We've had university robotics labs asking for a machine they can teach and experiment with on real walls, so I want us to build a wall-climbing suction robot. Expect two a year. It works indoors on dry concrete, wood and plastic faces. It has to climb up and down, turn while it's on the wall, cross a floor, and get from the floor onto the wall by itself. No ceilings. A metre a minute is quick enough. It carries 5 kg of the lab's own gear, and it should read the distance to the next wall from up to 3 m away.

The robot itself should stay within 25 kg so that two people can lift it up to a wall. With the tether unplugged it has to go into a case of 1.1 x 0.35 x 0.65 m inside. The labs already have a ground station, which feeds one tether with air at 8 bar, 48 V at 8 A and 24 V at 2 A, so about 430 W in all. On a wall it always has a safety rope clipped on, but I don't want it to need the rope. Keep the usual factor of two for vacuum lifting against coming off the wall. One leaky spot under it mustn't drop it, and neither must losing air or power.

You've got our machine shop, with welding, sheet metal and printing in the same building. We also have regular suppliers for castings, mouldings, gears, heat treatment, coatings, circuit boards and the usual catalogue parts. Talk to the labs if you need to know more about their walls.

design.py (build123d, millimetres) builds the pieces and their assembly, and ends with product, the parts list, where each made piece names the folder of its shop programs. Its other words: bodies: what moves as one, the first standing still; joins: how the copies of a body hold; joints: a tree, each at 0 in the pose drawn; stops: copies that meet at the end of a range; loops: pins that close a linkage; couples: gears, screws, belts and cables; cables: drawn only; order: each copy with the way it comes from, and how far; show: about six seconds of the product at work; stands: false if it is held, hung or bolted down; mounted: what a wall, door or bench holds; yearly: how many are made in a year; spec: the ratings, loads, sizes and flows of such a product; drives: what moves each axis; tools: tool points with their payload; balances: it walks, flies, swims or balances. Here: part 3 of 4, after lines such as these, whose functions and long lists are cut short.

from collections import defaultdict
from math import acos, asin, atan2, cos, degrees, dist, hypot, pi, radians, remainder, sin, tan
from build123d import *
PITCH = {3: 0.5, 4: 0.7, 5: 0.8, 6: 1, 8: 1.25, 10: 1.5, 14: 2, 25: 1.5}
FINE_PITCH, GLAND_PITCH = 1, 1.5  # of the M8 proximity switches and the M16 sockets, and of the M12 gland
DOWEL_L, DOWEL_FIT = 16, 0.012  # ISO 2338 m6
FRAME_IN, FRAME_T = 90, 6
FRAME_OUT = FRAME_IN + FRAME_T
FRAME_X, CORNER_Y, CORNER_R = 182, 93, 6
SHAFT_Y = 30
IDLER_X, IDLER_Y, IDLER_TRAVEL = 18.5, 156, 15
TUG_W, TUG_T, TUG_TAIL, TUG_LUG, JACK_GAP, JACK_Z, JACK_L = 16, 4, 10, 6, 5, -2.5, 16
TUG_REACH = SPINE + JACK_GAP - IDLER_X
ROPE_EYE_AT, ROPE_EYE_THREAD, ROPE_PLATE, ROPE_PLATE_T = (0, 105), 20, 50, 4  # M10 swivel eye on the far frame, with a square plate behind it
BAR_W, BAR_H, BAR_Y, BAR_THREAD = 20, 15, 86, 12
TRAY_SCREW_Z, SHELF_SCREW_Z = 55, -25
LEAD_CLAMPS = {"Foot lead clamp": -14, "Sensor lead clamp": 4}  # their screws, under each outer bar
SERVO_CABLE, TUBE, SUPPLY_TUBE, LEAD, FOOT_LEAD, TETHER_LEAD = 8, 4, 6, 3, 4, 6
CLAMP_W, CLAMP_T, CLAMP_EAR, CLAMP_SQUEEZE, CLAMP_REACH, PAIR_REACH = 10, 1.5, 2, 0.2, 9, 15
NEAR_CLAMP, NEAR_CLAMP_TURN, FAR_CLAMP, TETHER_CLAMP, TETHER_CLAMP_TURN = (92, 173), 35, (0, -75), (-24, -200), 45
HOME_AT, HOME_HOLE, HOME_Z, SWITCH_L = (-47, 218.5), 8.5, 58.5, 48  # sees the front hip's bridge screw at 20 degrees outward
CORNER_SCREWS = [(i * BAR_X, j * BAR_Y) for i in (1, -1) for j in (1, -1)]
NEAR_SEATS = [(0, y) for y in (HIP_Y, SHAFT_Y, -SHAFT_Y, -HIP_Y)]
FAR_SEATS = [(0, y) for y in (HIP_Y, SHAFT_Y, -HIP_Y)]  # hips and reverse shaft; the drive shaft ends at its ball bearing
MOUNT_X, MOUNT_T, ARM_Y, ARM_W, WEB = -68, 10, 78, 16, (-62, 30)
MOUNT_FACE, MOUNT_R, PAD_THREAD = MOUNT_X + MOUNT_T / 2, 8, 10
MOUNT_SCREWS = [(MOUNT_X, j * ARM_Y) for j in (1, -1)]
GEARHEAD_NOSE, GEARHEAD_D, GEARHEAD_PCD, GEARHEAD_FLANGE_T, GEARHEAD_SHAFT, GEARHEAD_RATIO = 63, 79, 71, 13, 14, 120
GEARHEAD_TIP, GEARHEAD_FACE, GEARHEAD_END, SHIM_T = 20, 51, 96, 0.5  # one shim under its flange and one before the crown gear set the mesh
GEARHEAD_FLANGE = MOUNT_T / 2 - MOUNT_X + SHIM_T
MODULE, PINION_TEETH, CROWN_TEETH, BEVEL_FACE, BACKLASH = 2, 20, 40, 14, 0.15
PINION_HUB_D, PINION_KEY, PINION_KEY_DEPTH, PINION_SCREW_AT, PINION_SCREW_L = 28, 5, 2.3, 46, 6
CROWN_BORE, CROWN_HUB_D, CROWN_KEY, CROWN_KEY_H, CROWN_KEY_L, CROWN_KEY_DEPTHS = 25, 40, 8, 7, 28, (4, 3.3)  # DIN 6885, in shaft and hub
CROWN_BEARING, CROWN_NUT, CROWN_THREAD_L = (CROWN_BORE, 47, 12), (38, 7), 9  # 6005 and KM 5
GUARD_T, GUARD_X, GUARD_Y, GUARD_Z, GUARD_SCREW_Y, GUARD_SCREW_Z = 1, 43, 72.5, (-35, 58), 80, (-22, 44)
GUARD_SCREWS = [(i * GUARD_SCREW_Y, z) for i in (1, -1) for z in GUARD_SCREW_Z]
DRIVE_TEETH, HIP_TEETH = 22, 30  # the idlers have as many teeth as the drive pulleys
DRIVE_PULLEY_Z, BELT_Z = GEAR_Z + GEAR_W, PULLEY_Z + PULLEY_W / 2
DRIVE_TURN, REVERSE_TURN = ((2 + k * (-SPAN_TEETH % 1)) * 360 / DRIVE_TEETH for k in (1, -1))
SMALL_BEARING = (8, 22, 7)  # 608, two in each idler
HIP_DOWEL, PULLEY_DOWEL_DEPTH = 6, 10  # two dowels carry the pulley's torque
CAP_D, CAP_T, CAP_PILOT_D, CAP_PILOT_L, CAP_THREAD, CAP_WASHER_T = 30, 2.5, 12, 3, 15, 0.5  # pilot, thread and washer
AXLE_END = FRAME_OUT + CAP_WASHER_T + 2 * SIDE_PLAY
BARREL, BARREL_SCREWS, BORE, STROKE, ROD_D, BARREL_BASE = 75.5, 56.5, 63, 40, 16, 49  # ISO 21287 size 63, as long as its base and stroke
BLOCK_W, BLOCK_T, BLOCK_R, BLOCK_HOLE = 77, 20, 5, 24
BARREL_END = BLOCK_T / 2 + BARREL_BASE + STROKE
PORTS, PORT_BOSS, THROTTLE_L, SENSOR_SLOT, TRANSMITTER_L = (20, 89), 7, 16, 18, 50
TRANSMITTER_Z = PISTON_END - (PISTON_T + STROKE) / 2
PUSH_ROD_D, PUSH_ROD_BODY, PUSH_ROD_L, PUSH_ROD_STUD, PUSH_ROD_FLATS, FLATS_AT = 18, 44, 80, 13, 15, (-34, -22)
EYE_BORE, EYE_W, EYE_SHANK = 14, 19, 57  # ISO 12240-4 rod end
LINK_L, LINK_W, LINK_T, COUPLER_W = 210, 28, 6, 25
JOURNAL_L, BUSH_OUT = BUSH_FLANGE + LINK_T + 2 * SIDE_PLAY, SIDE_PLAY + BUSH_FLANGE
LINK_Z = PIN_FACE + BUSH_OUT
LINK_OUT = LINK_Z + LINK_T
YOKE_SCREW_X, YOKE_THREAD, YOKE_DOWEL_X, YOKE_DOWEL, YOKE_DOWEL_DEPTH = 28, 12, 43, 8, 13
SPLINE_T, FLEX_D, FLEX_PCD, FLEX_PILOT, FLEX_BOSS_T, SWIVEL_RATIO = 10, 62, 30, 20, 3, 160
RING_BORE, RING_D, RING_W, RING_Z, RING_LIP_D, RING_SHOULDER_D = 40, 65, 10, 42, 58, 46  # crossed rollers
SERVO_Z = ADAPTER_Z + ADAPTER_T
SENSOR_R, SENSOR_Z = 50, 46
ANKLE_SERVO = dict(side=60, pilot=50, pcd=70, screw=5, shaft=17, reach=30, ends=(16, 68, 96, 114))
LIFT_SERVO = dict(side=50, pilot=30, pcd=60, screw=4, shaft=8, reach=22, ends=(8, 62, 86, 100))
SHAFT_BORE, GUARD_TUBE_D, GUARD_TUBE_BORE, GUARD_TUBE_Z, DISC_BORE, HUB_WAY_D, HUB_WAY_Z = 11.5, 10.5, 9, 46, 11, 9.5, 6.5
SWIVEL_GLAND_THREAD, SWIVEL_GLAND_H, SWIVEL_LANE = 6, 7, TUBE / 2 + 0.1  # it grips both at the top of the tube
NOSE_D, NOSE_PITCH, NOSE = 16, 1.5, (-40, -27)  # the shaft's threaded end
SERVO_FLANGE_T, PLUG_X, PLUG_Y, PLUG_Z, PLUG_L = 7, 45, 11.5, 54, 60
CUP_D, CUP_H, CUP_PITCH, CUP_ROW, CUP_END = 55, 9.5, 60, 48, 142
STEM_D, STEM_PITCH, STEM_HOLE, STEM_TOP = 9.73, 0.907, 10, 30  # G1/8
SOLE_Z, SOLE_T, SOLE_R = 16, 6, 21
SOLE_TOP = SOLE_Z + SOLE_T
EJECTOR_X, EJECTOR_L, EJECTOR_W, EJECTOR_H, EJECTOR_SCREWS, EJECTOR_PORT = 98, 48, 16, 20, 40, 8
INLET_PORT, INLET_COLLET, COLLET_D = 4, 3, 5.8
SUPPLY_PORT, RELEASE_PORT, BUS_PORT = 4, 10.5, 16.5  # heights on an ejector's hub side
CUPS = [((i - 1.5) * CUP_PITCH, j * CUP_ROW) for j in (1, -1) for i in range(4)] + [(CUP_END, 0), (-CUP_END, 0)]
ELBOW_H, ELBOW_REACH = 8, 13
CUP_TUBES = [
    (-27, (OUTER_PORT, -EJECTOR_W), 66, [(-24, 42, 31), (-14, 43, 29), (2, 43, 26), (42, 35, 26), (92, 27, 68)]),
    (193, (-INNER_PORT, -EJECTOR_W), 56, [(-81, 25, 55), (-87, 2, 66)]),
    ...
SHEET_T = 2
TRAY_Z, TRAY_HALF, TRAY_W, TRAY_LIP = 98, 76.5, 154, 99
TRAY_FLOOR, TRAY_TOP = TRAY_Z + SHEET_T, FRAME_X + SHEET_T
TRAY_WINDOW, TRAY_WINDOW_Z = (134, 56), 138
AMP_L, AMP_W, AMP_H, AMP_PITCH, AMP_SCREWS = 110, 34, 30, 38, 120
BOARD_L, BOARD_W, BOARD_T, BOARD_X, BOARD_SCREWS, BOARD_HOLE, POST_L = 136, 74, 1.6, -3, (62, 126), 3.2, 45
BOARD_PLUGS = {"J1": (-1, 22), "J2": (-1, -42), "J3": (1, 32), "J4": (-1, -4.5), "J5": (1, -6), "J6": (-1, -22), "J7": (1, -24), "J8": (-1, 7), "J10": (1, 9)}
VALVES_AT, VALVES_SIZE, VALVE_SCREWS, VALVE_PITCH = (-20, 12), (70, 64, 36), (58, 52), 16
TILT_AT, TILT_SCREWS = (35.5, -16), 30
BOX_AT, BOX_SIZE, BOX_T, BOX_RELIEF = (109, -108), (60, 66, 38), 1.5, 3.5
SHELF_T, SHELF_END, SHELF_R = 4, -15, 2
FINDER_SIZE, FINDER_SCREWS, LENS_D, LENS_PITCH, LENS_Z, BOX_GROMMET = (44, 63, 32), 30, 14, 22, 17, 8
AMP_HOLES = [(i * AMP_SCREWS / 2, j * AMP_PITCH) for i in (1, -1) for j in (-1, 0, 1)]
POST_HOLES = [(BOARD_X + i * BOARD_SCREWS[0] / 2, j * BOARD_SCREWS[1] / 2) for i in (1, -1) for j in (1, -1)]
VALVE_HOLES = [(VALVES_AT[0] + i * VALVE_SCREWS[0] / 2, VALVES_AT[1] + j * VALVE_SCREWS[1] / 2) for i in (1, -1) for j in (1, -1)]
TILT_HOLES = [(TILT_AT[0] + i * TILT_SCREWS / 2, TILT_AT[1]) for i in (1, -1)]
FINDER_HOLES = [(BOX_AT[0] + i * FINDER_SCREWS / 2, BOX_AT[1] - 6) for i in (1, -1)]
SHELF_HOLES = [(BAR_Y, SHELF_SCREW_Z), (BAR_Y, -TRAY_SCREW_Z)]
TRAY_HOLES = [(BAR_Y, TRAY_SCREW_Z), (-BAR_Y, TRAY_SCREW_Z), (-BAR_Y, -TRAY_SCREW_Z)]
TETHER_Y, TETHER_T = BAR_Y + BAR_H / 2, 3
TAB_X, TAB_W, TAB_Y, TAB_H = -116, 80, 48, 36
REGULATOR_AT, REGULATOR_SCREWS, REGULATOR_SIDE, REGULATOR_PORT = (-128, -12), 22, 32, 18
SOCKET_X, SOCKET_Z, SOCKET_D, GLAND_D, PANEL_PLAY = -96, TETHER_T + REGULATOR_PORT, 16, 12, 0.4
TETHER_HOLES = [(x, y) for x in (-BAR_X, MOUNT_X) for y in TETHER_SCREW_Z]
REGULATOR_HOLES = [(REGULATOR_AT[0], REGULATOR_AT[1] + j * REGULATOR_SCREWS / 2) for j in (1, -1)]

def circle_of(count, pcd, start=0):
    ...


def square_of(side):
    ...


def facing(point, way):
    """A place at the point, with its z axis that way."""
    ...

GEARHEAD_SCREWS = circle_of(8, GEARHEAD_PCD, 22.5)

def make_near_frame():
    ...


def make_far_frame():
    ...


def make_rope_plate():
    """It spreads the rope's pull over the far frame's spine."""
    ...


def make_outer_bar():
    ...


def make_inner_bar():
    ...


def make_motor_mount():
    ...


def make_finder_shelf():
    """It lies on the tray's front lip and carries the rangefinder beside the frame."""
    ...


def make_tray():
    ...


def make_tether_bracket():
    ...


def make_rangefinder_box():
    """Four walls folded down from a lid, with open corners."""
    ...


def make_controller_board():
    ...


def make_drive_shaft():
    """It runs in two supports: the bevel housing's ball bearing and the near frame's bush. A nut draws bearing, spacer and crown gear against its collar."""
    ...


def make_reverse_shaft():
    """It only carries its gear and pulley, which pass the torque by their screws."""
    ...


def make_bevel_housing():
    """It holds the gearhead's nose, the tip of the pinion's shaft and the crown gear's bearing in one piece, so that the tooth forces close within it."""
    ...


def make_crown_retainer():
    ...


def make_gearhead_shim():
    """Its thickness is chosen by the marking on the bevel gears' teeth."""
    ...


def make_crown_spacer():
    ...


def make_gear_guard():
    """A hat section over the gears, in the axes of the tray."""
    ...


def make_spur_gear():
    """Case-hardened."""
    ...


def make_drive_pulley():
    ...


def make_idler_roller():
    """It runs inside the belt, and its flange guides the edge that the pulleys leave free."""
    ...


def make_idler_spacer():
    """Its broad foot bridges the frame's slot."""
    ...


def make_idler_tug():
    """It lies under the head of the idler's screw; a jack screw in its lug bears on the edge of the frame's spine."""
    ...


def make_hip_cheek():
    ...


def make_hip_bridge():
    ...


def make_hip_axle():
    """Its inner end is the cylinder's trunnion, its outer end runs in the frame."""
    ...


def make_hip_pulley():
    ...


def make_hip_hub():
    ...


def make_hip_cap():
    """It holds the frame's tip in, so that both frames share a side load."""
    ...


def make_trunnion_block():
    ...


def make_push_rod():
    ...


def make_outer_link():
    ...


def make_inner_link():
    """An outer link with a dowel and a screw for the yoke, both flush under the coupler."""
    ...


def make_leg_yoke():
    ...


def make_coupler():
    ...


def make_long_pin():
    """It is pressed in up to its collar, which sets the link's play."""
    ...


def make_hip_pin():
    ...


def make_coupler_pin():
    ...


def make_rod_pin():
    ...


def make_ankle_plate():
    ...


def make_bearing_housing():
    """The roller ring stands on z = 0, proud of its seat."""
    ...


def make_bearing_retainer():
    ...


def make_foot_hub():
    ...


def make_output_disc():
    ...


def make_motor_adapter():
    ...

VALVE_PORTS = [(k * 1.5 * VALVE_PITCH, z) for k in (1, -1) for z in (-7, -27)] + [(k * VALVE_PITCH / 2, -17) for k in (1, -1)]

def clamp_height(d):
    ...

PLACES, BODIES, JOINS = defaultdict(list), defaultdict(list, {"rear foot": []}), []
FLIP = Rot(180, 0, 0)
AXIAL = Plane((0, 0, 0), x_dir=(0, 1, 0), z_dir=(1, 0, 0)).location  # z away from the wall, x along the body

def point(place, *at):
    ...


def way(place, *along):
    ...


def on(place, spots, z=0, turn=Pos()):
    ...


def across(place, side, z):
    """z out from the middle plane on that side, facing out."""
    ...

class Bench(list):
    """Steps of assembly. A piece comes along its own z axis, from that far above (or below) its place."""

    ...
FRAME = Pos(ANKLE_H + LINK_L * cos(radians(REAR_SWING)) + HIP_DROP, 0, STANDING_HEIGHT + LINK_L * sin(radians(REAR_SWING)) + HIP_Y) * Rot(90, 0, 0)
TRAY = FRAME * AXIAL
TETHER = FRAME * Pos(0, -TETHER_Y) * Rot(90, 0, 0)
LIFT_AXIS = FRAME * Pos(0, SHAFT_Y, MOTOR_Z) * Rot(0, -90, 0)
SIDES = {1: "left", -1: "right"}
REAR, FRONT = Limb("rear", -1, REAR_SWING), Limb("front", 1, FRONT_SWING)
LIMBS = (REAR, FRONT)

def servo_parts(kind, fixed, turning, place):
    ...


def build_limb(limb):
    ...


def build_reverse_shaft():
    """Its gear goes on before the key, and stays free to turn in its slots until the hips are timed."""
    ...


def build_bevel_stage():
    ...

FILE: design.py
def build_lift_drive():
    bench, gearhead = Bench(), Bench()
    bench.put("Motor mount", "frame", FRAME * Pos(MOUNT_X, 0) * AXIAL)
    bench.take("bevel stage", build_bevel_stage(), LIFT_AXIS, -15)
    mesh = LIFT_AXIS * Rot(0, 0, 180 / PINION_TEETH - DRIVE_TURN * CROWN_TEETH / PINION_TEETH)
    gearhead.unit([("Gearhead case", "frame", LIFT_AXIS), ("Gearhead output", "pinion", mesh), ("Gearhead wave generator", "lift rotor", LIFT_AXIS)])
    gearhead.put("Gearhead shim", "frame", LIFT_AXIS * Pos(0, 0, GEARHEAD_FLANGE - SHIM_T), -60)
    gearhead.put("Bevel pinion", "pinion", mesh, -35)
    gearhead.put("Pinion screw", "pinion", mesh * facing((GEARHEAD_SHAFT / 2 + 0.4 * PINION_KEY + PINION_SCREW_L, 0, PINION_SCREW_AT), (1, 0, 0)), 10)
    bench.take("gearhead", gearhead, LIFT_AXIS, 60)
    bench.put("Screw M4x35", "frame", on(LIFT_AXIS, GEARHEAD_SCREWS, GEARHEAD_FLANGE + GEARHEAD_FLANGE_T), 40)
    bench.unit(servo_parts("Lift servo", "frame", "lift rotor", LIFT_AXIS * Pos(0, 0, GEARHEAD_END)), 28)
    bench.put("Screw M4x16", "frame", on(LIFT_AXIS, circle_of(4, LIFT_SERVO["pcd"], 45), GEARHEAD_END + SERVO_FLANGE_T), 20)
    bench.take("reverse shaft", build_reverse_shaft(), FRAME, 30, (0, -1, 0))
    return bench


def build_idler(bench, limb):
    """It goes into the belt from inside the frame. The jack screw tensions the belt, and the M8 screw then clamps the idler."""
    at, body, width = FRAME * Pos(IDLER_X, limb.end * IDLER_Y), limb.body("idler"), SMALL_BEARING[2]
    level = lambda z: at * Pos(0, 0, z)
    aside = Bench()
    roller = aside.put("Idler roller", body, level(BELT_Z))
    for z in (BELT_Z - width, BELT_Z):
        outer, _ = aside.unit([("Idler bearing outer", body, level(z)), ("Idler bearing inner", "frame", level(z))], 25)
        JOINS.append([outer, roller, "press"])
    aside.put("Idler spacer", "frame", level(FRAME_IN) * FLIP, -12)
    bench.take(body, aside, at, path=[(-10, 0, 0), (0, 0, -32), (80, 0, 0)])
    bench.put("Idler tug", "frame", level(FRAME_OUT), 12)
    bench.put("Screw M8x45", "frame", level(FRAME_OUT + TUG_T), 50)
    bench.put("Lock nut M8", "frame", level(BELT_Z - width) * FLIP, 18)
    bench.put("Jack screw", "frame", at * facing((TUG_REACH - JACK_GAP + JACK_L, 0, FRAME_OUT + JACK_Z), (1, 0, 0)), 14)

def build_tray():
    bench = Bench()
    level = lambda spots, z, turn=Pos(): on(TRAY, spots, z, turn)
    bench.put("Tray", "frame", TRAY)
    for end in SIDES:
        bench.put("Window edging", "frame", TRAY * Plane((end * (TRAY_HALF - SHEET_T / 2), 0, TRAY_WINDOW_Z), x_dir=(0, 1, 0), z_dir=(end, 0, 0)).location, 8)
    island = TRAY * Pos(*VALVES_AT, TRAY_Z)
    valves = on(island, [((k - 1.5) * VALVE_PITCH, 0) for k in range(4)], -VALVES_SIZE[2])
    collets = [island * facing((x, VALVES_SIZE[1] / 2, z), (0, 1, 0)) for x, z in VALVE_PORTS] + [island * facing((0, -VALVES_SIZE[1] / 2, -17), (0, -1, 0))]
    bench.unit([("Valve manifold", "frame", island), *[("Valve", "frame", p) for p in valves], *[("Valve collet", "frame", p) for p in collets]], -15)
    bench.put("Tilt sensor", "frame", level([TILT_AT], TRAY_Z), -15)
    bench.put("Screw M3x8", "frame", level(VALVE_HOLES + TILT_HOLES, TRAY_FLOOR), 15)
    for place in level([(0, j * AMP_PITCH) for j in (-1, 0, 1)], TRAY_FLOOR):
        bench.unit([("Servo amplifier", "frame", place), *[("Amplifier plug", "frame", place * Pos(i * (AMP_L / 2 - 7), 0, AMP_H)) for i in (1, -1)]], 90)
    bench.put("Screw M3x12", "frame", level(AMP_HOLES, TRAY_FLOOR + 5), 45)
    bench.put("Lock nut M3", "frame", level(AMP_HOLES, TRAY_Z, FLIP), 10)
    bench.put("Board post", "frame", level(POST_HOLES, TRAY_FLOOR), 10)
    bench.put("Screw M3x8", "frame", level(POST_HOLES, TRAY_Z, FLIP), 12)
    bench.put("Controller board", "frame", level([(BOARD_X, 0)], TRAY_FLOOR + POST_L), 45)
    bench.put("Screw M3x8", "frame", level(POST_HOLES, TRAY_FLOOR + POST_L + BOARD_T), 12)
    return bench


def build_finder():
    bench, box = Bench(), TRAY * Pos(*BOX_AT, TRAY_TOP + SHELF_T)
    bench.put("Finder shelf", "frame", TRAY * Pos(0, 0, TRAY_TOP))
    bench.put("Rangefinder", "frame", box, 10)
    bench.put("Screw M3x12", "frame", on(TRAY, FINDER_HOLES, TRAY_TOP, FLIP), 15)
    cover = Bench()
    cover.put("Rangefinder box", "frame", box)
    cover.put("Grommet", "frame", box * facing((-BOX_SIZE[0] / 2, 0, LENS_Z), (-1, 0, 0)), 8)
    bench.take("rangefinder cover", cover, box, 45)
    bench.put("Screw M3x8", "frame", [box * facing((i * FINDER_SCREWS / 2, -BOX_SIZE[1] / 2, LENS_Z), (0, -1, 0)) for i in (1, -1)], 12)
    return bench


SOCKET = TETHER * facing((SOCKET_X, TAB_Y - TETHER_T, SOCKET_Z), (0, 1, 0))
GLAND = TETHER * facing((REGULATOR_AT[0], TAB_Y, SOCKET_Z), (0, 1, 0))
REGULATOR = TETHER * Pos(*REGULATOR_AT, TETHER_T)
HIP_CLAMP, LIFT_CLAMP = FRAME * Pos(*NEAR_CLAMP, FRAME_IN) * Rot(0, 0, 180 + NEAR_CLAMP_TURN) * FLIP, FRAME * Pos(*FAR_CLAMP, -FRAME_IN) * Rot(0, 0, 90)
TETHER_GRIP = FRAME * Pos(*TETHER_CLAMP, FRAME_OUT) * Rot(0, 0, TETHER_CLAMP_TURN)


def under_bar(end, z, side):
    """The place of a clamp under the outer bar at that end, with its loop to that side of its screw."""
    return FRAME * Plane((FRAME_X - BAR_W, end * BAR_Y, z), x_dir=(0, 0, side), z_dir=(-1, 0, 0)).location


BAR_CLAMPS = {end: under_bar(end, end * TRAY_SCREW_Z, -end) for end in SIDES}
# The ties on the rear servo's two cables: what carries each, its place, and how far the cables run straight each side of it
CABLE_TIES = [("rear hip", FRAME * Pos(-32, -338, -112) * Rot(-98, 50, -63), 15), ("frame", FRAME * Pos(120, -198, -77) * Rot(-63, 20, -88), 74)]


def build_inlet():
    bench = Bench()
    bench.put("Tether bracket", "frame", TETHER)
    bench.put("Tether socket", "frame", SOCKET, -20)
    bench.put("Socket nut", "frame", SOCKET * Pos(0, 0, TETHER_T), 15)
    bench.put("Hose gland", "frame", GLAND, 12)
    bench.put("Gland nut", "frame", GLAND * Pos(0, 0, -TETHER_T) * FLIP, 8)
    bench.put("Filter regulator", "frame", REGULATOR, 10)
    bench.put("Screw M4x10", "frame", on(TETHER, REGULATOR_HOLES, 0, FLIP), 15)
    return bench


def fit_clamp(bench, place, piece="Pair clamp"):
    bench.put(piece, "frame", place, 8)
    bench.put("Clamp screw", "frame", place * Pos(0, 0, CLAMP_EAR), 12)


def fit_frame(bench, piece, side, seats):
    frame = bench.put(piece, "frame", across(FRAME, side, FRAME_IN))
    bench.put("Frame bush", "frame", on(across(FRAME, side, FRAME_IN), seats), -10, [frame])


def build_robot():
    """For a new belt, the idlers come out and the near frame comes off by its six screws and two caps.

    With the belts tensioned the hips are timed: both soles stand on a flat plate, both pistons on the same stop,
    and the reverse gear's screws are tightened through the far frame.
    """
    bench = Bench()
    far, near = across(FRAME, -1, FRAME_IN), across(FRAME, 1, FRAME_IN)
    fit_frame(bench, "Far frame", -1, FAR_SEATS)
    eye = across(FRAME * Pos(*ROPE_EYE_AT), -1, FRAME_IN)
    bench.put("Rope eye", "frame", eye * Pos(0, 0, FRAME_T), 22)
    bench.put("Rope plate", "frame", eye * FLIP, 16)
    bench.put("Nut M10", "frame", eye * FLIP * Pos(0, 0, ROPE_PLATE_T), 16)
    fit_clamp(bench, LIFT_CLAMP)
    switch = across(FRAME * Pos(*HOME_AT), -1, 0)
    bench.put("Home switch", "frame", switch * Pos(0, 0, HOME_Z), 40)
    bench.put("Switch nut", "frame", switch * Pos(0, 0, FRAME_OUT), 20)
    bench.put("Switch nut", "frame", switch * Pos(0, 0, FRAME_IN) * FLIP, 32)
    bench.put("Outer bar", "frame", on(FRAME, CORNER_SCREWS[:2]), 10)
    bench.put("Inner bar", "frame", on(FRAME, CORNER_SCREWS[2:]), 10)
    for end, place in BAR_CLAMPS.items():
        fit_clamp(bench, place)
        for piece, z in LEAD_CLAMPS.items():
            fit_clamp(bench, under_bar(end, z, -1), piece)
    bench.take("lift drive", build_lift_drive(), FRAME, 15)
    bench.put("Sunk screw M5x16", "frame", on(far, CORNER_SCREWS + MOUNT_SCREWS, FRAME_T), 20)
    bench.put("Gear guard", "frame", TRAY, 95)
    bench.put("Screw M4x10", "frame", on(TRAY, GUARD_SCREWS, MOUNT_FACE + GUARD_T), 15)
    for limb in LIMBS:
        bench.take(limb.body("limb"), build_limb(limb), FRAME, 200)
        bench.put("Belt", "frame", across(FRAME * Pos(0, 0, BELT_Z), limb.end, 0) * Pos(0, SHAFT_Y), limb.end * 40)
    aside = Bench()
    fit_frame(aside, "Near frame", 1, NEAR_SEATS)
    fit_clamp(aside, HIP_CLAMP)
    bench.take("near side", aside, FRAME, 20)
    bench.put("Sunk screw M5x16", "frame", on(near, CORNER_SCREWS + MOUNT_SCREWS, FRAME_T), 20)
    for limb in LIMBS:
        for side in SIDES:
            cap = across(limb.hip, side, AXLE_END)
            bench.put("Cap washer", limb.body("hip"), cap * Pos(0, 0, -CAP_WASHER_T), 5)
            bench.put("Hip cap", limb.body("hip"), cap, 10)
            bench.put("Sunk screw M5x16", limb.body("hip"), cap * Pos(0, 0, CAP_T), 20)
        build_idler(bench, limb)
    bench.take("inlet", build_inlet(), TETHER, 8)
    bench.put("Screw M4x10", "frame", on(TETHER, TETHER_HOLES, TETHER_T), 45)
    bench.put("Plug", "frame", SOCKET * Pos(0, 0, TETHER_T + 4), 12)
    fit_clamp(bench, TETHER_GRIP, "Tether clamp")
    bench.take("tray", build_tray(), TRAY, 145)
    bench.put("Screw M4x10", "frame", on(TRAY, TRAY_HOLES, TRAY_TOP), 12)
    bench.take("rangefinder", build_finder(), TRAY, 10)
    bench.put("Screw M4x16", "frame", on(TRAY, SHELF_HOLES, TRAY_TOP + SHELF_T), 20)
    for body, place, _ in CABLE_TIES:
        bench.put("Cable tie", body, place)
        bench[-1]["in_place"] = "tied"
    return bench


ORDER = build_robot()

# ======== Cables and tubes
#
# Rails, both from the ground station through the tether socket:
#   48 V, 8 A (15 A peak) to the rear amplifier, looped on to the lift and front amplifiers. The station has its slow 8 A fuse, and its
#   stop button opens it. No mains comes on board.
#   24 V, 2 A to J1 of the controller board: sensors and 5 V logic, and through K1 the amplifiers' enable, the brakes and every valve.
#   The stop loop feeds the coil of K1. In a stop the brakes close, the cylinders' valves centre and trap their air, and both feet suck.
# Each servo's winding and brake: its amplifier, by one orange cable; its encoder and home switch: the same amplifier, by the other (the lift's switch by a black lead of its own).
#   The encoders are absolute, so nothing is homed on a wall; the switches set their zero once, and check it in passing.
# Board: J1 tether, J2 amplifiers (RS-485, enable), J3 valve island, J4 and J5 stroke sensors of the cylinders, J6 and J7 inlet
#   modules of the feet, J8 pressure switch, J9 rangefinder, J10 tilt sensor. Between its stops a leg is set, and kept, by pulsing its valve.
# An inlet module reports its five vacuum switches singly by RS-485, and closes its relay only while all five pairs of cups hold 80% vacuum.
#   That relay feeds the other foot's 3/2 valve and release valve, and both feet's valves return through the board's one changeover
#   contact, K2. So no fault of the processor can vent the standing foot, or both feet at once.
# Air, 8 bar in the tether and 6 behind the filter regulator: valve island; two lines to each cylinder, one to the five ejectors of
#   each foot, and from each ejector one to each cup of its pair. If the air fails, the ejectors' non-return valves keep the vacuum;
#   only the release valve, or its hand override, lets a foot go. It vents all ten cups: a release tube joins the foot's two stacks.
# Air line and eight-core lead of a foot are recoil lines, one inside the other, and then twist along the swivel axis.
# Each cable that moves is gripped before its plug: by a clamp on the frame, and a foot's lines also by the gland on the ankle servo.
# On a wall the robot works on a safety rope, clipped to the swivel eye.

ORANGE, BLACK, PALE = "#b4602a plastic", "black rubber", "#dcdcd6 plastic"
COIL_R, COIL_PITCH = 11, 11
PLUG_LEVEL, AMP_LEVEL = TRAY_FLOOR + POST_L + BOARD_T + 3, TRAY_FLOOR + AMP_H + 5.5


def via(body, place, *corners):
    return [(body, Vector(point(place, *corner))) for corner in corners]


def framed(*corners):
    return via("frame", FRAME, *corners)


def cable(d, finish, corners):
    """It is rounded through the middle of each inner side of this polygon, from its first corner to its last."""
    sides = list(zip(corners, corners[1:]))
    spots = [(a[0], a[1] if k == 0 else b[1] if k == len(sides) - 1 else (a[1] + b[1]) / 2, b[1] - a[1]) for k, (a, b) in enumerate(sides)]
    if len(sides) == 1:
        spots.append((*corners[1], spots[0][2]))
    return {"d": d, "finish": finish, "through": [[body, [round(v, 2) for v in at], [round(v, 3) for v in run.normalized()]] for body, at, run in spots]}


def coiled(corners, radius=COIL_R, pitch=COIL_PITCH, side=-1):
    """A recoil tube round the curve through these corners; it runs in and out along the curve, beginning on that side."""
    core = Edge.make_spline([p for _, p in corners])
    steep, step = atan2(2 * pi * radius, pitch), 0.8 * radius
    ramp = [steep * sin(pi * k / 10) for k in range(5)]
    turns = round((core.length / step - 2 * sum(map(cos, ramp))) / cos(steep))
    leans = [*ramp, *[steep] * turns, *ramp[::-1]]
    whole, along, out, spots = sum(map(cos, leans)), 0, Vector(0, side, 0), []
    for lean in [*leans, 0]:
        middle, run = core.position_at(along / whole), core.tangent_at(along / whole)
        out = (out - run * out.dot(run)).normalized()
        spots.append((min(corners, key=lambda c: (c[1] - middle).length)[0], middle + out * radius * 1.08))
        out, along = out.rotate(Axis((0, 0, 0), run), degrees(0.8 * sin(lean))), along + cos(lean)
    return spots


def board_plug(name, run=55):
    """From a connector on the board's edge, straight out through the tray's wall."""
    edge, z = BOARD_PLUGS[name]
    return framed(*[(PLUG_LEVEL, BOARD_X + edge * (BOARD_W / 2 + y), z) for y in (0, run)])


def clamped(place, d, before, after, lane=0):
    """Straight through a clamp, between these places along it; in a clamp for two, in lane 1 or -1."""
    edge = CLAMP_W / 2 if before > 0 else -CLAMP_W / 2
    return via("frame", place, *[(PAIR_REACH + lane * d / 2 if lane else CLAMP_REACH, y, clamp_height(d) / 2) for y in (before, edge, -edge, after)])


def foot_tubes(limb):
    foot, at, mouth, top = limb.body("foot"), limb.ankle, STEM_TOP + ELBOW_H, SOLE_TOP + EJECTOR_H + 4
    tubes = []
    for (x, y), (turn, port, arch, over) in zip(CUPS, CUP_TUBES):
        leaving = via(foot, at * Pos(x, y, mouth) * Rot(0, 0, turn), (ELBOW_REACH, 0, 0), (ELBOW_REACH + 20, 0, 0))
        tubes.append(cable(TUBE, BLACK, leaving + via(foot, at, *over, (*port, arch), (*port, top))))
    face = EJECTOR_X - EJECTOR_L / 2 - INLET_COLLET
    # Supply, release air and bus pass round the hub from one stack to the other.
    for d, j, port, lane in ((TUBE, 1, SUPPLY_PORT, (12, 36, 26)), (TUBE, -1, RELEASE_PORT, (9, -36, 24)), (LEAD, -1, BUS_PORT, (19, -38, 27))):
        half = [*[(x, j * EJECTOR_W, SOLE_TOP + port) for x in (face, face - 12)], lane]
        tubes.append(cable(d, BLACK, via(foot, at, *half, *[(-x, y, z) for x, y, z in half[::-1]])))
    return tubes


def valve_port(x, z):
    """Straight out of the manifold's near face."""
    at, mouth = VALVES_AT[0] + x, VALVES_AT[1] + VALVES_SIZE[1] / 2 + 5
    return framed((TRAY_Z + z, at, mouth), (TRAY_Z + z, at, mouth + 20))


def down_the_swivel(limb, j):
    """From above the ankle servo, through its guard tube and the foot hub, to the inlet module."""
    y, low, collet = j * SWIVEL_LANE, SOLE_TOP + HUB_WAY_Z, EJECTOR_L / 2 + INLET_COLLET - EJECTOR_X
    ankle = via(limb.body("ankle"), limb.servo, *[(0, y, ANKLE_SERVO["ends"][3] + z) for z in (2 * SWIVEL_GLAND_H, 0)])
    return ankle + via(limb.body("foot"), limb.ankle, (0, y, low + 26), (0, y, low), (-26, y, low), (-44, y, low), (-58, j * INLET_PORT, low), (collet, j * INLET_PORT, low))


def leg_lines(limb):
    e, far = limb.end, -limb.end
    barrel = lambda *corners: via(limb.body("barrel"), limb.barrel, *corners)
    ankle = lambda *corners: via(limb.body("ankle"), limb.ankle, *corners)
    body = lambda *corners: framed(*[(x, e * y, z) for x, y, z in corners])
    fitting, slot = -BARREL / 2 - PORT_BOSS - THROTTLE_L, (-SENSOR_SLOT, far * (BARREL / 2 - 2))
    to_port = lambda z, *way_there: coiled(body(*way_there) + barrel((fitting - 28, 0, z))) + barrel((fitting - 12, 0, z), (fitting, 0, z))
    spine = barrel((55, 0, 72), (56, 0, 22), (62, 0, -16)) + ankle((-2, 0, 276), (0, 0, 263))
    encoder = SERVO_Z + ANKLE_SERVO["ends"][2] + 9
    gripped = lambda piece, d: clamped(under_bar(e, LEAD_CLAMPS[piece], -1), d, 20 * e, -14 * e)
    return [
        cable(TUBE, BLACK, valve_port(e * 1.5 * VALVE_PITCH, -7) + body((91, 88, 69)) + to_port(PORTS[1], (90, 100, 44), (92, 116, 4))),
        cable(TUBE, BLACK, valve_port(e * 1.5 * VALVE_PITCH, -27) + body((71, 88, 69)) + to_port(PORTS[0], (68, 94, 21), (56, 116, 2))),
        cable(TUBE, BLACK, valve_port(e * VALVE_PITCH / 2, -17) + body((81, 60, 69), (81, 86, 62), (108, 86, 20), (108, 86, -52), (84, 150, -58))
              + barrel((-30, 50 * far, 54), (58, 50 * far, 58), (64, 18 * far, 98)) + coiled(spine) + down_the_swivel(limb, 1)),
        cable(FOOT_LEAD, BLACK, board_plug("J7" if e > 0 else "J6", 12) + gripped("Foot lead clamp", FOOT_LEAD) + body((154, 115, -26), (113, 138, -68)) + barrel((-30, 46 * far, 70), (48, 46 * far, 72), (48, 14 * far, 94))
              + coiled(spine, COIL_R / 2, COIL_PITCH) + down_the_swivel(limb, -1)),
        cable(LEAD, BLACK, board_plug("J5" if e > 0 else "J4", 12) + gripped("Sensor lead clamp", LEAD) + coiled(body((136, 124, -24 + 8 * e), (118, 160, -50)) + barrel((slot[0] - 30, slot[1] + far * 8, 134)), 9, 8)
              + barrel((*slot, 122), (*slot, BARREL_END), (*slot, TRANSMITTER_Z + TRANSMITTER_L / 2))),
        cable(LEAD, BLACK, ankle((SENSOR_R, 0, SENSOR_Z + SWITCH_L), (SENSOR_R, 0, 107), (54, 22, 110)) + coiled(ankle((58, 37, 120), (58, 37, 204)), 9, 5, e)
              + ankle((44, 30, encoder), (34, 20, encoder), (23, 14, encoder))),
    ]


def servo_cables(j):
    """One of each servo's two orange cables. Those of the ankles hang free from plug to first clamp: 495 at the rear and 400 in front,
    where the two are 455 and 355 apart at most."""
    plug = lambda limb: via(limb.body("ankle"), limb.servo, *[(PLUG_X, j * limb.end * PLUG_Y, PLUG_Z + PLUG_L + z) for z in (0, 40)])
    clamp = lambda place, lane, before, after: clamped(place, SERVO_CABLE, before, after, lane)
    ties = [corner for body, place, run in CABLE_TIES for corner in via(body, place, *[(j * SERVO_CABLE / 2, 0, z) for z in (-run, run)])]
    end, pole, lane = AMP_L / 2, 7 * j, FAR_CLAMP[1] + PAIR_REACH - SERVO_CABLE / 2 * j
    loop = lambda e, before: clamp(BAR_CLAMPS[e], -e * j, before, 24) + framed((168, e * 39, 3 + e * 36 + 5 * j), (214, e * 5, 8 + e * 28 + 6 * j),
                                                                              *[(x, e * (7 - end), e * AMP_PITCH + pole) for x in (197, AMP_LEVEL + 5.5)])
    encoder = LIFT_AXIS * Pos(0, 0, GEARHEAD_END + LIFT_SERVO["ends"][2] + 8) * Rot(0, 0, -50 + 12 * j)
    return [
        cable(SERVO_CABLE, ORANGE, plug(REAR) + via("rear hip", FRAME, (-53 + 2 * j, -371 + 5 * j, -89 + 5 * j)) + ties + loop(-1, -30)),
        cable(SERVO_CABLE, ORANGE, plug(FRONT) + via("front hip", FRAME, (-22 + 7 * j, 369 + 2 * j, 46 - 4 * j), (36 - 2 * j, 342 + 5 * j, 139 + 5 * j))
              + framed((54 + 3 * j, 287 - j, 137 + 4 * j), (50 + 4 * j, 232 + j, 78 + 2 * j)) + clamp(HIP_CLAMP, -j, 24, -18)
              + framed((102 + 6 * j, 140 + j, 80 + j), (144, 130 + j, 49 + 5 * j)) + loop(1, -27)),
        cable(SERVO_CABLE, ORANGE, via("frame", encoder, (22, 0, 0), (48, 0, 8)) + framed((-185, -48, 38 + 14 * j), (-131, lane, 48), (-93, lane, 12), (-96, lane, -49), (-69, lane, -81))
              + clamp(LIFT_CLAMP, -j, 23, -39) + framed((83 - 10 * j, -111, -81), (81 - 10 * j, -151, -80), (114, -203, -23 + 11 * j), (134, -185, 12 + 6 * j), (AMP_LEVEL, -139, 12 + pole), (AMP_LEVEL, -95, pole), (AMP_LEVEL, -end, pole))),
    ]


def body_lines():
    end, inner = AMP_L / 2, AMP_L / 2 - 14
    port = lambda j, y: via("frame", REGULATOR, *[(0, j * (REGULATOR_SIDE / 2 + 5 + k), REGULATOR_PORT) for k in (0, y)])
    socket = lambda y: via("frame", SOCKET, (0, y, -12), (0, y, -36))
    tether = lambda j: framed((65 + 2 * j, -252, 142 + 3 * j)) + via("rear foot", FRAME, (168 + 2 * j, -374, 146 + 3 * j), (265 + 2 * j, -490, 160 + 3 * j))
    loops = [(-146 + 27 * i, -46 + 27 * j, -66 + 2 * k) for k, (i, j) in enumerate([(1, 1), (-1, 1), (-1, -1), (1, -1)] * 2)]
    inlet = VALVES_AT[1] - VALVES_SIZE[1] / 2 - 5
    finder = (TRAY_TOP + SHELF_T + LENS_Z, BOX_AT[0] - FINDER_SIZE[0] / 2, BOX_AT[1])
    home = HOME_Z + SWITCH_L
    return [
        cable(SUPPLY_TUBE, PALE, port(1, 48) + via("frame", GLAND, (0, 0, 20), (0, 0, 60)) + framed((-104, -132, 146), (-7, -172, 137)) + tether(-1)),
        cable(TETHER_LEAD, PALE, via("frame", SOCKET, *[(0, 0, TETHER_T + 4 + PLUG_L + z) for z in (0, 28)]) + framed((-62, -137, 153))
              + clamped(TETHER_GRIP, TETHER_LEAD, 29, -25) + framed((39, -236, 146)) + tether(1)),
        cable(SUPPLY_TUBE, BLACK, port(-1, 40) + framed(*loops, (-116, -4, -66), (-40, 0, -70), (10, 0, -70), (40, -8, -72), *[(TRAY_Z - 17, VALVES_AT[0], inlet - z) for z in (46, 6, 0)])),
        cable(6, BLACK, socket(3) + framed((-42, -109, 13), (0, -104, -12), (60, -102, -30), (AMP_LEVEL - 2, -102, 6 - AMP_PITCH), (AMP_LEVEL - 2, -end, 6 - AMP_PITCH))),
        *[cable(6, BLACK, framed(*[(AMP_LEVEL, y, j * z) for y, z in ((-inner, AMP_PITCH), (-15, AMP_PITCH), (15, 7), (inner, 7))])) for j in (1, -1)],
        cable(5, BLACK, socket(-3) + framed((-28, -120, -11), (34, -130, -20), (100, -132, -18), (PLUG_LEVEL, -134, -10)) + board_plug("J1", 40)[::-1]),
        cable(LEAD, BLACK, board_plug("J2", 14) + framed((PLUG_LEVEL, -96, -26), *[(AMP_LEVEL - 2, y, -AMP_PITCH - 12) for y in (-100, -68, -end)])),
        cable(LEAD, BLACK, via("frame", REGULATOR, (0, 0, REGULATOR_SIDE), (0, 0, REGULATOR_SIDE + 24))
              + coiled(framed((-130, -168, -27), (-104, -182, -28), (-72, -158, -26)), 14, 3.6) + framed((-30, -135, -30), (90, -116, -20), (PLUG_LEVEL - 6, -108, -16)) + board_plug("J8", 50)[::-1]),
        cable(5, BLACK, framed((TRAY_Z - 18, VALVES_AT[0] + VALVES_SIZE[0] / 2, 8), (TRAY_Z - 18, 70, 8), (96, 116, -16), (PLUG_LEVEL, 134, -22)) + board_plug("J3", 72)[::-1]),
        cable(LEAD, BLACK, framed(*[(TRAY_Z - 6, TILT_AT[0] + y, TILT_AT[1]) for y in (20, 62)], (PLUG_LEVEL - 8, 104, -22)) + board_plug("J10", 58)[::-1]),
        cable(LEAD, BLACK, framed(finder, *[(finder[0], y, finder[2]) for y in (76, 54)], (PLUG_LEVEL + 20, 40, -98), (PLUG_LEVEL, BOARD_X, -94), (PLUG_LEVEL, BOARD_X, -BOARD_L / 2))),
        cable(LEAD, BLACK, framed((*HOME_AT, -home), (*HOME_AT, -home - 18), (20, 166, -home - 14), (75, 130, -95), (100, 112, -62), (AMP_LEVEL - 8, 104, -30), (AMP_LEVEL, 82, 0), (AMP_LEVEL, end, 0))),
    ]


CABLES = [*servo_cables(1), *servo_cables(-1), *body_lines(), *[line for limb in LIMBS for line in leg_lines(limb) + foot_tubes(limb)]]

# ======== Axes

ACROSS = way(FRAME)
BELT_RATIO = HIP_TEETH / DRIVE_TEETH
HIP_RANGE = [-20, 50]  # outward is positive; at 45 the feet stand square to each other


def hinge(name, parent, child, place, axis=None, **more):
    return {"name": name, "type": "hinge", "on": parent, "moves": child, "at": point(place), "axis": axis or way(place), **more}


def leg_joints(limb):
    """The parallelogram hangs from the ankle on the rear leg, which carries the robot, and from the hip on the front leg."""
    root, tip, first, last = ("ankle", "hip", 2, 0) if limb is REAR else ("hip", "ankle", 0, 2)
    body = limb.body
    joints = [hinge(body("swing"), body(root), body("inner links"), limb.pivot(-1, first)),
              hinge(body(tip + " pivot"), body("inner links"), body(tip), limb.pivot(-1, last)),
              hinge(body("trunnion"), body("hip"), body("barrel"), limb.hip),
              {"name": body("leg"), "type": "slide", "on": body("barrel"), "moves": body("rod"), "at": point(limb.rod), "axis": way(limb.rod, 0, 0, -1),
               "range": [round(-limb.out, 2), round(STROKE - limb.out, 2)]}]
    loops = [{"between": [body("rod"), body("inner links")], "at": point(limb.pivot(-1, 1)), "axis": ACROSS}]
    for side, hand in SIDES.items():
        link, coupler = body(hand + " outer link"), body(hand + " coupler")
        pin = lambda row, station, z: across(limb.pivot(row, station), side, z + LINK_T / 2)
        joints += [hinge(link + " pivot", body(root), link, pin(1, first, LINK_Z)), hinge(coupler + " pivot", body("inner links"), coupler, pin(-1, 1, LINK_OUT + BUSH_OUT))]
        loops += [{"between": [link, body(tip)], "at": point(pin(1, last, LINK_Z)), "axis": ACROSS},
                  {"between": [coupler, link], "at": point(pin(1, 1, LINK_OUT + BUSH_OUT)), "axis": ACROSS}]
    return joints, loops


(REAR_JOINTS, REAR_LOOPS), (FRONT_JOINTS, FRONT_LOOPS) = map(leg_joints, LIMBS)
JOINTS = [
    hinge("rear swivel", "rear foot", "rear ankle", REAR.ankle * Pos(0, 0, RING_Z + RING_W / 2), range=[-180, 180]),
    *REAR_JOINTS,
    hinge("lift", "rear hip", "frame", REAR.hip, range=HIP_RANGE),
    hinge("front hip", "frame", "front hip", FRONT.hip * FLIP, range=HIP_RANGE),
    *FRONT_JOINTS,
    hinge("front swivel", "front ankle", "front foot", FRONT.ankle * Pos(0, 0, RING_Z + RING_W / 2), range=[-180, 180]),
    hinge("drive shaft", "frame", "drive shaft", FRAME * Pos(0, SHAFT_Y) * FLIP),
    hinge("reverse shaft", "frame", "reverse shaft", FRAME * Pos(0, -SHAFT_Y)),
    hinge("pinion", "frame", "pinion", LIFT_AXIS * Pos(0, 0, GEARHEAD_FACE + 8)),
    hinge("lift rotor", "frame", "lift rotor", LIFT_AXIS * Pos(0, 0, GEARHEAD_END + 4)),
    *[hinge(limb.body("rotor"), limb.body("ankle"), limb.body("rotor"), limb.servo * Pos(0, 0, 8)) for limb in LIMBS],
    *[hinge(limb.body("idler"), "frame", limb.body("idler"), FRAME * Pos(IDLER_X, limb.end * IDLER_Y, BELT_Z)) for limb in LIMBS],
]
COUPLES = [
    {"follows": "reverse shaft", "drive": "lift", "between": ["Drive pulley-2", "Hip pulley-1"], "belt": "Belt-1", "ratio": BELT_RATIO},
    {"follows": "drive shaft", "drive": "reverse shaft", "ratio": 1, "between": ["Spur gear-1", "Spur gear-2"]},
    {"follows": "front hip", "drive": "drive shaft", "between": ["Hip pulley-2", "Drive pulley-1"], "belt": "Belt-2"},
    {"follows": "rear idler", "drive": "reverse shaft", "between": ["Idler roller-1", "Drive pulley-2"], "belt": "Belt-1"},
    {"follows": "front idler", "drive": "drive shaft", "between": ["Idler roller-2", "Drive pulley-1"], "belt": "Belt-2"},
    {"follows": "pinion", "drive": "drive shaft", "ratio": CROWN_TEETH / PINION_TEETH, "between": ["Bevel pinion-1", "Crown gear-1"]},
    {"follows": "lift rotor", "drive": "pinion", "ratio": -GEARHEAD_RATIO, "between": ["Gearhead wave generator-1", "Gearhead output-1"], "unit": True},
    *[{"follows": limb.body("rotor"), "drive": limb.body("swivel"), "ratio": -limb.end * SWIVEL_RATIO, "between": [f"Wave generator-{k}", f"Flexspline-{k}"], "unit": True}
      for k, limb in enumerate(LIMBS, 1)],
]
# Lift: 0.64 N m x 120 x 2 x 30/22 x 0.55 = 115 N m, held to 100 by its amplifier. At 100 and 140 N m the gearbox gives 43 and 60 N m
#   (it bears 51 on average, 70 at peak), and a belt pulls 2620 and 3670 N (it bears 3750).
#   The crown gear lies 36 from its ball bearing and the pinion between two bearings.
#   The drive key bears 78 and 109 MPa. The six screws of a spur gear, at 12 N m, hold 190 N m by friction, and it passes 73 and 103.
# Swivels: 1.27 N m x 160 x 0.7 = 142 N m; their reducers bear 140 on average and 229 at peak.
# Legs: 6 bar gives 1750 N on the rod's side of the piston and 1870 N on its full face. Climbing with the payload takes 1290 N at most.
# Belts and links are open: it is worked from the ground station, with nobody in reach. The gate of its barrier has a switch in the stop loop.
# A foot is rated 980 N for a straight pull, and breaks away at 2020 N at 85% vacuum. It then peels at 198 N m along its length, 149 at
#   45 degrees and 87 across; with its worst pair of cups leaking, at 158, 110 and 68. The controller keeps to these moves, here with the payload:
#   On a wall the swivels land each foot upright. A step peels with 91 N m, and a change of plane, with the standing leg in stride, with 120.
#   Turning with the legs gathered takes a friction of 0.65 (0.9 with a pair leaking), and the cups' tread gives about 1 on a dry face;
#   sideways the links swing no further than 35 degrees, which takes 0.7.
#   On a floor the standing foot's swivel stays within 45 degrees, and turns only with the legs gathered: 80 N m, against 99 in a straight stride.
#   The free foot lands turned 45 degrees the other way, so that each step turns the robot by a right angle.
#   The robot walks on floors and walls, not under ceilings.
DRIVES = [
    {"joint": "lift", "by": ["Lift servo stator-1", "Lift servo rotor-1"], "rated": 100, "peak": 140, "speed": 20, "brake": True},
    *[{"joint": limb.body("swivel"), "by": [f"Ankle servo stator-{k}", f"Ankle servo rotor-{k}"], "rated": 140, "peak": 220, "speed": 30, "brake": True} for k, limb in enumerate(LIMBS, 1)],
    *[{"joint": limb.body("leg"), "by": [f"Cylinder barrel-{k}", f"Piston rod-{k}"], "rated": 1750, "peak": 1870, "speed": 40} for k, limb in enumerate(LIMBS, 1)],
]


def pistons(out):
    """The travel of both legs that leaves their pistons so far out."""
    return {limb.body("leg"): round(out - limb.out, 2) for limb in LIMBS}


# The feet land with both pistons on the same stop, so that the legs are equally high.
GATHER, STRIDE = pistons(STROKE), pistons(0)
CROUCH = {**GATHER, "rear leg": STRIDE["rear leg"]}
SHOW = [
    {"move": {"lift": 8, **GATHER}, "seconds": 1},  # gather, with the front foot off the wall
    {"move": STRIDE, "seconds": 1.5},
    {"move": {"lift": 0}, "seconds": 0.7},  # land
    {"move": {"lift": 10, **GATHER}, "seconds": 1.2},
    {"move": {"rear swivel": 60, "front swivel": -60}, "seconds": 1.3},  # turn on the standing foot
    {"move": {"lift": 0}, "seconds": 0.6},
    {"move": {"lift": 45, "rear swivel": 0, "front swivel": 0, **CROUCH}, "seconds": 1.6},  # crouch, and offer the front foot to a face at right angles
    {"move": {"lift": 0, **dict.fromkeys(GATHER, 0)}, "seconds": 1.3},
]

# ======== The list of pieces

ALLOY, HARD_ALLOY, SHEET_ALLOY, TOUGH_STEEL = "aluminium 6061-T6", "aluminium 7075-T6", "aluminium 5052-H32", "alloy steel 42CrMo4"
MADE = {
    ALLOY: ["Near frame", "Far frame", "Outer bar", "Inner bar", "Motor mount", "Bevel housing", "Crown retainer", "Finder shelf", "Hip hub", "Trunnion block", "Leg yoke", "Coupler",
            "Bearing housing", "Bearing retainer", "Motor adapter", "Foot plate"],
    HARD_ALLOY: ["Drive pulley", "Hip pulley", "Idler roller", "Hip cheek", "Hip bridge", "Hip cap", "Push rod", "Outer link", "Inner link", "Ankle plate", "Foot hub", "Output disc"],
    SHEET_ALLOY: ["Tray", "Tether bracket", "Rangefinder box", "Gear guard"],
    TOUGH_STEEL: ["Drive shaft", "Reverse shaft", "Hip axle", "Long pin", "Hip pin", "Coupler pin", "Rod pin", "Idler spacer", "Crown spacer"],
    "case-hardening steel 16MnCr5": ["Spur gear"],
    "mild steel S235": ["Idler tug", "Rope plate"],
    "steel DC01": ["Gearhead shim"],
    "FR4": ["Controller board"],
}
FINISH = {"Gear guard": "black paint", "Controller board": "green", **{name: "blackened steel" for material, names in MADE.items() if "steel" in material for name in names}}


def thread(male, d, start, end, pitch=None):
    return {"male": male, "d": d, "pitch": pitch or PITCH[d], "from": list(start), "to": list(end)}


def tapped(d, spots, start, end):
    return [thread(False, d, (x, y, start), (x, y, end)) for x, y in spots]


def bought(name, finish, grams, threads=(), material=None):
    return {"bought": name, "finish": finish, "grams": grams, **({"threads": list(threads)} if threads else {}), **({"material": material} if material else {})}


def servo_pieces(kind, name, grams, cap, **threads):
    looks = {"shield": "aluminium", "stator": "black paint", "brake": "black paint", "encoder": cap, "rotor": "steel"}
    return {f"{kind} {part}": bought(name, finish, weight, threads.get(part, ())) for (part, finish), weight in zip(looks.items(), grams)}


CENTRE = [(0, 0)]
SWIVEL_GEAR = "strain wave reducer set, high-torque series, size 25, 160:1, 17 bore"
GEARHEAD = "strain wave gearbox, high-torque series, size 17, 120:1, crossed-roller output with 14 x 30 keyed shaft"
CYLINDER, ISLAND = "compact air cylinder ISO 21287, 63 bore x 40 stroke, double acting, magnetic piston", "valve island 24 V 4 W, two fast 5/3 closed-centre and two 3/2 normally open valves"
AMPLIFIER = "servo amplifier 48 V, 6 A, 15 A peak, with brake output and keyed, screw-locked plugs"
ROLLER_RING, CUP = "crossed roller bearing 40 x 65 x 10, sealed", "flat suction cup 55 with high-friction tread, G1/8 stem and filter"
# Every screw and plain nut goes in with medium threadlocker.
SCREW_SIZES = [(3, 8), (3, 12), (3, 25), (4, 10), (4, 16), (4, 25), (4, 35), (4, 65), (5, 16), (5, 20), (6, 20), (6, 30), (8, 20), (8, 35), (8, 45)]
BOUGHT = {
    **{f"Screw M{d}x{length}": {"bought": f"ISO4762 M{d}x{length}", "finish": "blackened steel"} for d, length in SCREW_SIZES},
    **{f"Sunk screw M{d}x16": {"bought": f"ISO10642 M{d}x16", "finish": "stainless steel"} for d in (5, 6)},
    **{f"Dowel {d}": {"bought": f"ISO2338 {d}x{DOWEL_L}"} for d in (HIP_DOWEL, YOKE_DOWEL)},
    "Lock nut M3": {"bought": "ISO10511 M3"}, "Lock nut M8": {"bought": "ISO7040 M8"}, "Nut M4": {"bought": "ISO4032 M4"}, "Nut M14": {"bought": "ISO4035 M14"},
    "Switch nut": {"bought": "ISO4035 M8x1"}, "Shaft nut": {"bought": "ISO4035 M16x1.5"}, "Nut M10": {"bought": "ISO4032 M10"},

    "Jack screw": {"bought": f"ISO4026 M4x{JACK_L}", "finish": "blackened steel"}, "E-clip": {"bought": "DIN6799 8", "finish": "stainless steel"},
    "Rope eye": bought("swivel eye bolt M10 x 20, 400 kg in any direction", "zinc steel", 130, [thread(True, 10, (0, 0, 0), (0, 0, -ROPE_EYE_THREAD))]),
    "Pin shim": bought("shim ring DIN 988 12 x 18 x 1", "steel", 1),
    "Crown shim": bought("shim ring DIN 988 25 x 35 x 0.5", "steel", 2),
    "Crown nut": bought("slotted lock nut KM 5, M25 x 1.5", "steel", 25, tapped(CROWN_BORE, CENTRE, 0, CROWN_NUT[1])),
    "Crown bearing inner": {"bought": "BEARING 6005"}, "Crown bearing outer": {"bought": "BEARING 6005"},
    "Pinion screw": {"bought": f"ISO4026 M4x{PINION_SCREW_L}", "finish": "blackened steel"},
    "Drive key": bought("parallel key DIN 6885 A 6 x 6 x 45", "steel", 12), "Reverse key": bought("parallel key DIN 6885 A 6 x 6 x 28", "steel", 8),
    "Crown key": bought("parallel key DIN 6885 A 8 x 7 x 28", "steel", 12),
    "Pivot bush": bought("flanged PTFE-lined bronze bush 10 x 12 x 7", "bronze", 3), "Trunnion bush": bought("flanged PTFE-lined bronze bush 12 x 14 x 9", "bronze", 4),
    "Frame bush": bought("flanged PTFE-lined bronze bush 20 x 23 x 7.5", "bronze", 10), "Nose bush": bought("flanged PTFE-lined bronze bush 14 x 16 x 8", "bronze", 5),
    "Cap washer": bought("PTFE washer 20 x 30 x 0.5", "white plastic", 0.4),
    "Idler bearing inner": {"bought": "BEARING 608"}, "Idler bearing outer": {"bought": "BEARING 608"},
    "Roller ring inner": bought(ROLLER_RING, "steel", 50), "Roller ring outer": bought(ROLLER_RING, "steel", 100),
    "Belt": bought("toothed belt 640-8M-25, polyurethane with carbon cord", "black rubber", 75, material="rubber"),
    "Crown gear": bought("bevel gear, module 2, 40 teeth, case-hardened", "steel", 385),
    "Bevel pinion": bought("bevel gear, module 2, 20 teeth, case-hardened", "steel", 105,
                           [thread(False, 4, (PINION_HUB_D / 2, 0, PINION_SCREW_AT), (GEARHEAD_SHAFT / 2 + PINION_KEY_DEPTH, 0, PINION_SCREW_AT))]),
    "Gearhead case": bought(GEARHEAD, "aluminium", 560, tapped(4, circle_of(4, LIFT_SERVO["pcd"], 45), GEARHEAD_END, GEARHEAD_END - 11)),
    "Gearhead output": bought(GEARHEAD, "steel", 190),
    "Gearhead wave generator": bought(GEARHEAD, "steel", 70),
    **servo_pieces("Lift servo", "brushless servo motor 48 V 200 W 0.64 N m, with 24 V spring brake and multi-turn absolute encoder", (55, 490, 190, 45, 190), "aluminium"),
    **servo_pieces("Ankle servo", "hollow-shaft brushless servo motor 48 V 200 W 1.27 N m at 1500 rpm, with 24 V spring brake and multi-turn absolute encoder", (120, 740, 300, 80, 270), "dark grey plastic",
                   stator=[thread(True, SOCKET_D, (PLUG_X, j * PLUG_Y, PLUG_Z), (PLUG_X, j * PLUG_Y, PLUG_Z + 8), FINE_PITCH) for j in (1, -1)],
                   encoder=[thread(False, GLAND_D, *[(0, 0, ANKLE_SERVO["ends"][3] - z) for z in (0, SWIVEL_GLAND_THREAD + 1)], GLAND_PITCH)],
                   rotor=[thread(True, NOSE_D, (0, 0, NOSE[1]), (0, 0, NOSE[0]), NOSE_PITCH)]),
    "Circular spline": bought(SWIVEL_GEAR, "steel", 205), "Flexspline": bought(SWIVEL_GEAR, "steel", 55), "Wave generator": bought(SWIVEL_GEAR, "steel", 160),
    "Plug": bought("keyed M16 circular plug, 8 A", "nickel", 45, [thread(False, SOCKET_D, (0, 0, 0), (0, 0, 8.5), FINE_PITCH)]),
    "Tether socket": bought("keyed M16 panel socket, 8 poles, 8 A", "nickel", 20, [thread(True, SOCKET_D, (0, 0, 0), (0, 0, TETHER_T + 12), FINE_PITCH)]),
    "Socket nut": bought("panel nut M16 x 1", "nickel", 3, [thread(False, SOCKET_D, (0, 0, 0), (0, 0, 3), FINE_PITCH)]),
    "Hose gland": {"bought": "GLAND M12", "finish": "dark grey plastic", "grams": 4},
    "Gland nut": bought("gland nut M12 x 1.5", "nickel", 2, [thread(False, GLAND_D, (0, 0, 0), (0, 0, 3), GLAND_PITCH)]),
    "Swivel gland": bought("low cable gland M12 x 1.5 with an insert for two lines of 4", "nickel", 5, [thread(True, GLAND_D, (0, 0, 0), (0, 0, -SWIVEL_GLAND_THREAD), GLAND_PITCH)]),
    "Pair clamp": bought("rubber-lined P-clamp for two cables of 8", "black rubber", 6),
    "Foot lead clamp": bought("rubber-lined P-clamp 4", "black rubber", 3), "Sensor lead clamp": bought("rubber-lined P-clamp 3", "black rubber", 3),
    "Tether clamp": bought("rubber-lined P-clamp 6", "zinc steel", 4), "Clamp screw": {"bought": "ISO4762 M4x8", "finish": "stainless steel"},
    "Window edging": bought("rubber edge guard strip for 2 mm sheet, 370 long", "black rubber", 4, material="rubber"),
    "Cable tie": bought("nylon cable tie 4.8", "white plastic", 0.5),
    "Cylinder barrel": bought(CYLINDER, "aluminium", 790, tapped(8, square_of(BARREL_SCREWS), BLOCK_T / 2, BLOCK_T / 2 + 17)
                              + [thread(False, STEM_D, (-BARREL / 2 - PORT_BOSS, 0, z), (-BARREL / 2, 0, z), STEM_PITCH) for z in PORTS]),
    "Piston rod": bought(CYLINDER, "chrome", 245, tapped(10, CENTRE, 0, PUSH_ROD_STUD + 3)),
    "Rod end": bought("rod end 14, female M14, ISO 12240-4", "zinc steel", 150, tapped(14, CENTRE, EYE_SHANK, EYE_SHANK - 26)),
    "Throttle fitting": bought("one-way throttle fitting G1/8 for 4 tube", "black plastic", 15, [thread(True, STEM_D, (0, 0, 0), (0, 0, -6), STEM_PITCH)]),
    "Stroke sensor": bought("magnetic position transmitter 24 V, 0 to 10 V over 40 mm, with slot clamp", "black plastic", 10),
    "Home switch": bought("inductive proximity switch M8 x 1, 24 V", "nickel", 14, [thread(True, 8, (0, 0, 0), (0, 0, SWITCH_L - 4), FINE_PITCH)]),
    "Suction cup": bought(CUP, "black rubber", 17, material="rubber NBR"),
    "Cup stem": bought(CUP, "aluminium", 16, [thread(True, STEM_D, (0, 0, SOLE_Z), (0, 0, STEM_TOP), STEM_PITCH), *tapped(5, CENTRE, STEM_TOP, STEM_TOP - 6)]),
    "Cup nut": bought("lock nut G1/8", "brass", 4, [thread(False, STEM_D, (0, 0, 0), (0, 0, 5), STEM_PITCH)]),
    "Cup elbow": bought("push-in elbow M5 for 4 tube", "black plastic", 3, [thread(True, 5, (0, 0, 0), (0, 0, -4))]),
    "Ejector": bought("stacking vacuum ejector, 0.5 nozzle, 85% vacuum, with non-return valve, release port, silencer and 24 V vacuum switch", "dark grey plastic", 26),
    "Inlet module": bought("inlet module for stacking ejectors, with RS-485 node, relay output and normally closed release valve 24 V 1 W", "dark grey plastic", 34),
    "Servo amplifier": bought(AMPLIFIER, "#3c4450 paint", 170),
    "Amplifier plug": bought(AMPLIFIER, "#5a6a88 plastic", 9),
    "Board post": bought("hexagon spacer M3 x 45, tapped at both ends", "brass", 8, tapped(3, CENTRE, 0, 10) + tapped(3, CENTRE, POST_L, POST_L - 10)),
    "Valve manifold": bought(ISLAND, "dark grey paint", 290, tapped(3, [(x - VALVES_AT[0], y - VALVES_AT[1]) for x, y in VALVE_HOLES], 0, -9)),
    "Valve": bought(ISLAND, "black plastic", 45), "Valve collet": bought(ISLAND, "#3f78b5 plastic", 1),
    "Tilt sensor": bought("two-axis tilt sensor 24 V, RS-485", "black plastic", 25, tapped(3, [(x - TILT_AT[0], 0) for x, _ in TILT_HOLES], 0, -9)),
    "Rangefinder": bought("laser rangefinder 24 V 1.5 W, 0.1 to 4 m", "black plastic", 95, tapped(3, [(x - BOX_AT[0], y - BOX_AT[1]) for x, y in FINDER_HOLES], 0, 9)
                          + [thread(False, 3, (i * FINDER_SCREWS / 2, -FINDER_SIZE[1] / 2, LENS_Z), (i * FINDER_SCREWS / 2, 9 - FINDER_SIZE[1] / 2, LENS_Z)) for i in (1, -1)]),
    "Grommet": bought("rubber grommet for a hole of 8", "black rubber", 1, material="rubber"),
    "Filter regulator": bought("air filter regulator 6 bar with 24 V pressure switch", "dark grey paint", 150, tapped(4, [(0, j * REGULATOR_SCREWS / 2) for j in (1, -1)], 0, 10)),
}


CUP_AT = REAR.ankle * Pos(*CUPS[0]) * Rot(0, 0, CUP_TUBES[0][0])
FLOWS = [
    {"of": "air", "bar": 6, "bore": 3.5, **{end: point(REGULATOR, 0, j * REGULATOR_SIDE / 2, REGULATOR_PORT) for end, j in (("in", 1), ("out", -1))}},
    {"of": "air", "bar": 6, "bore": 2, "in": point(REAR.barrel, -BARREL / 2 - PORT_BOSS - THROTTLE_L + 2, 0, PORTS[1]), "out": point(REAR.barrel, 0, 0, PORTS[1])},
    {"of": "air", "bar": 0.85, "bore": 1.5, "in": point(CUP_AT, 0, 0, CUP_H - 2), "out": point(CUP_AT, ELBOW_REACH - 2, 0, STEM_TOP + ELBOW_H)},  # a cup's vacuum
]


def copies(piece, shape):
    return [place * shape for place in PLACES[piece]]


if __name__ == "__main__":
    assembly = Compound(children=[
        *copies("Near frame", make_near_frame()),  # Near frame
        *copies("Far frame", make_far_frame()),  # Far frame
        *copies("Outer bar", make_outer_bar()),  # Outer bar
        *copies("Inner bar", make_inner_bar()),  # Inner bar
        *copies("Motor mount", make_motor_mount()),  # Motor mount
        *copies("Tray", make_tray()),  # Tray
        *copies("Tether bracket", make_tether_bracket()),  # Tether bracket
        *copies("Finder shelf", make_finder_shelf()),  # Finder shelf
        *copies("Rangefinder box", make_rangefinder_box()),  # Rangefinder box
        *copies("Controller board", make_controller_board()),  # Controller board
        *copies("Drive shaft", make_drive_shaft()),  # Drive shaft
        *copies("Reverse shaft", make_reverse_shaft()),  # Reverse shaft
        *copies("Bevel housing", make_bevel_housing()),  # Bevel housing
        *copies("Crown retainer", make_crown_retainer()),  # Crown retainer
        *copies("Crown spacer", make_crown_spacer()),  # Crown spacer
        *copies("Gearhead shim", make_gearhead_shim()),  # Gearhead shim
        *copies("Gear guard", make_gear_guard()),  # Gear guard
        *copies("Rope plate", make_rope_plate()),  # Rope plate
        *copies("Spur gear", make_spur_gear()),  # Spur gear
        *copies("Drive pulley", make_drive_pulley()),  # Drive pulley
        *copies("Idler roller", make_idler_roller()),  # Idler roller
        *copies("Idler spacer", make_idler_spacer()),  # Idler spacer
        *copies("Idler tug", make_idler_tug()),  # Idler tug
        *copies("Hip cheek", make_hip_cheek()),  # Hip cheek
        *copies("Hip bridge", make_hip_bridge()),  # Hip bridge
        *copies("Hip axle", make_hip_axle()),  # Hip axle
        *copies("Hip pulley", make_hip_pulley()),  # Hip pulley
        *copies("Hip hub", make_hip_hub()),  # Hip hub
        *copies("Hip cap", make_hip_cap()),  # Hip cap
        *copies("Trunnion block", make_trunnion_block()),  # Trunnion block
        *copies("Push rod", make_push_rod()),  # Push rod
        *copies("Outer link", make_outer_link()),  # Outer link
        *copies("Inner link", make_inner_link()),  # Inner link
        *copies("Leg yoke", make_leg_yoke()),  # Leg yoke
        *copies("Coupler", make_coupler()),  # Coupler
        *copies("Long pin", make_long_pin()),  # Long pin
        *copies("Hip pin", make_hip_pin()),  # Hip pin
        *copies("Coupler pin", make_coupler_pin()),  # Coupler pin
        *copies("Rod pin", make_rod_pin()),  # Rod pin
        *copies("Ankle plate", make_ankle_plate()),  # Ankle plate
        *copies("Bearing housing", make_bearing_housing()),  # Bearing housing
        *copies("Bearing retainer", make_bearing_retainer()),  # Bearing retainer
        *copies("Foot hub", make_foot_hub()),  # Foot hub
        *copies("Output disc", make_output_disc()),  # Output disc
        *copies("Motor adapter", make_motor_adapter()),  # Motor adapter
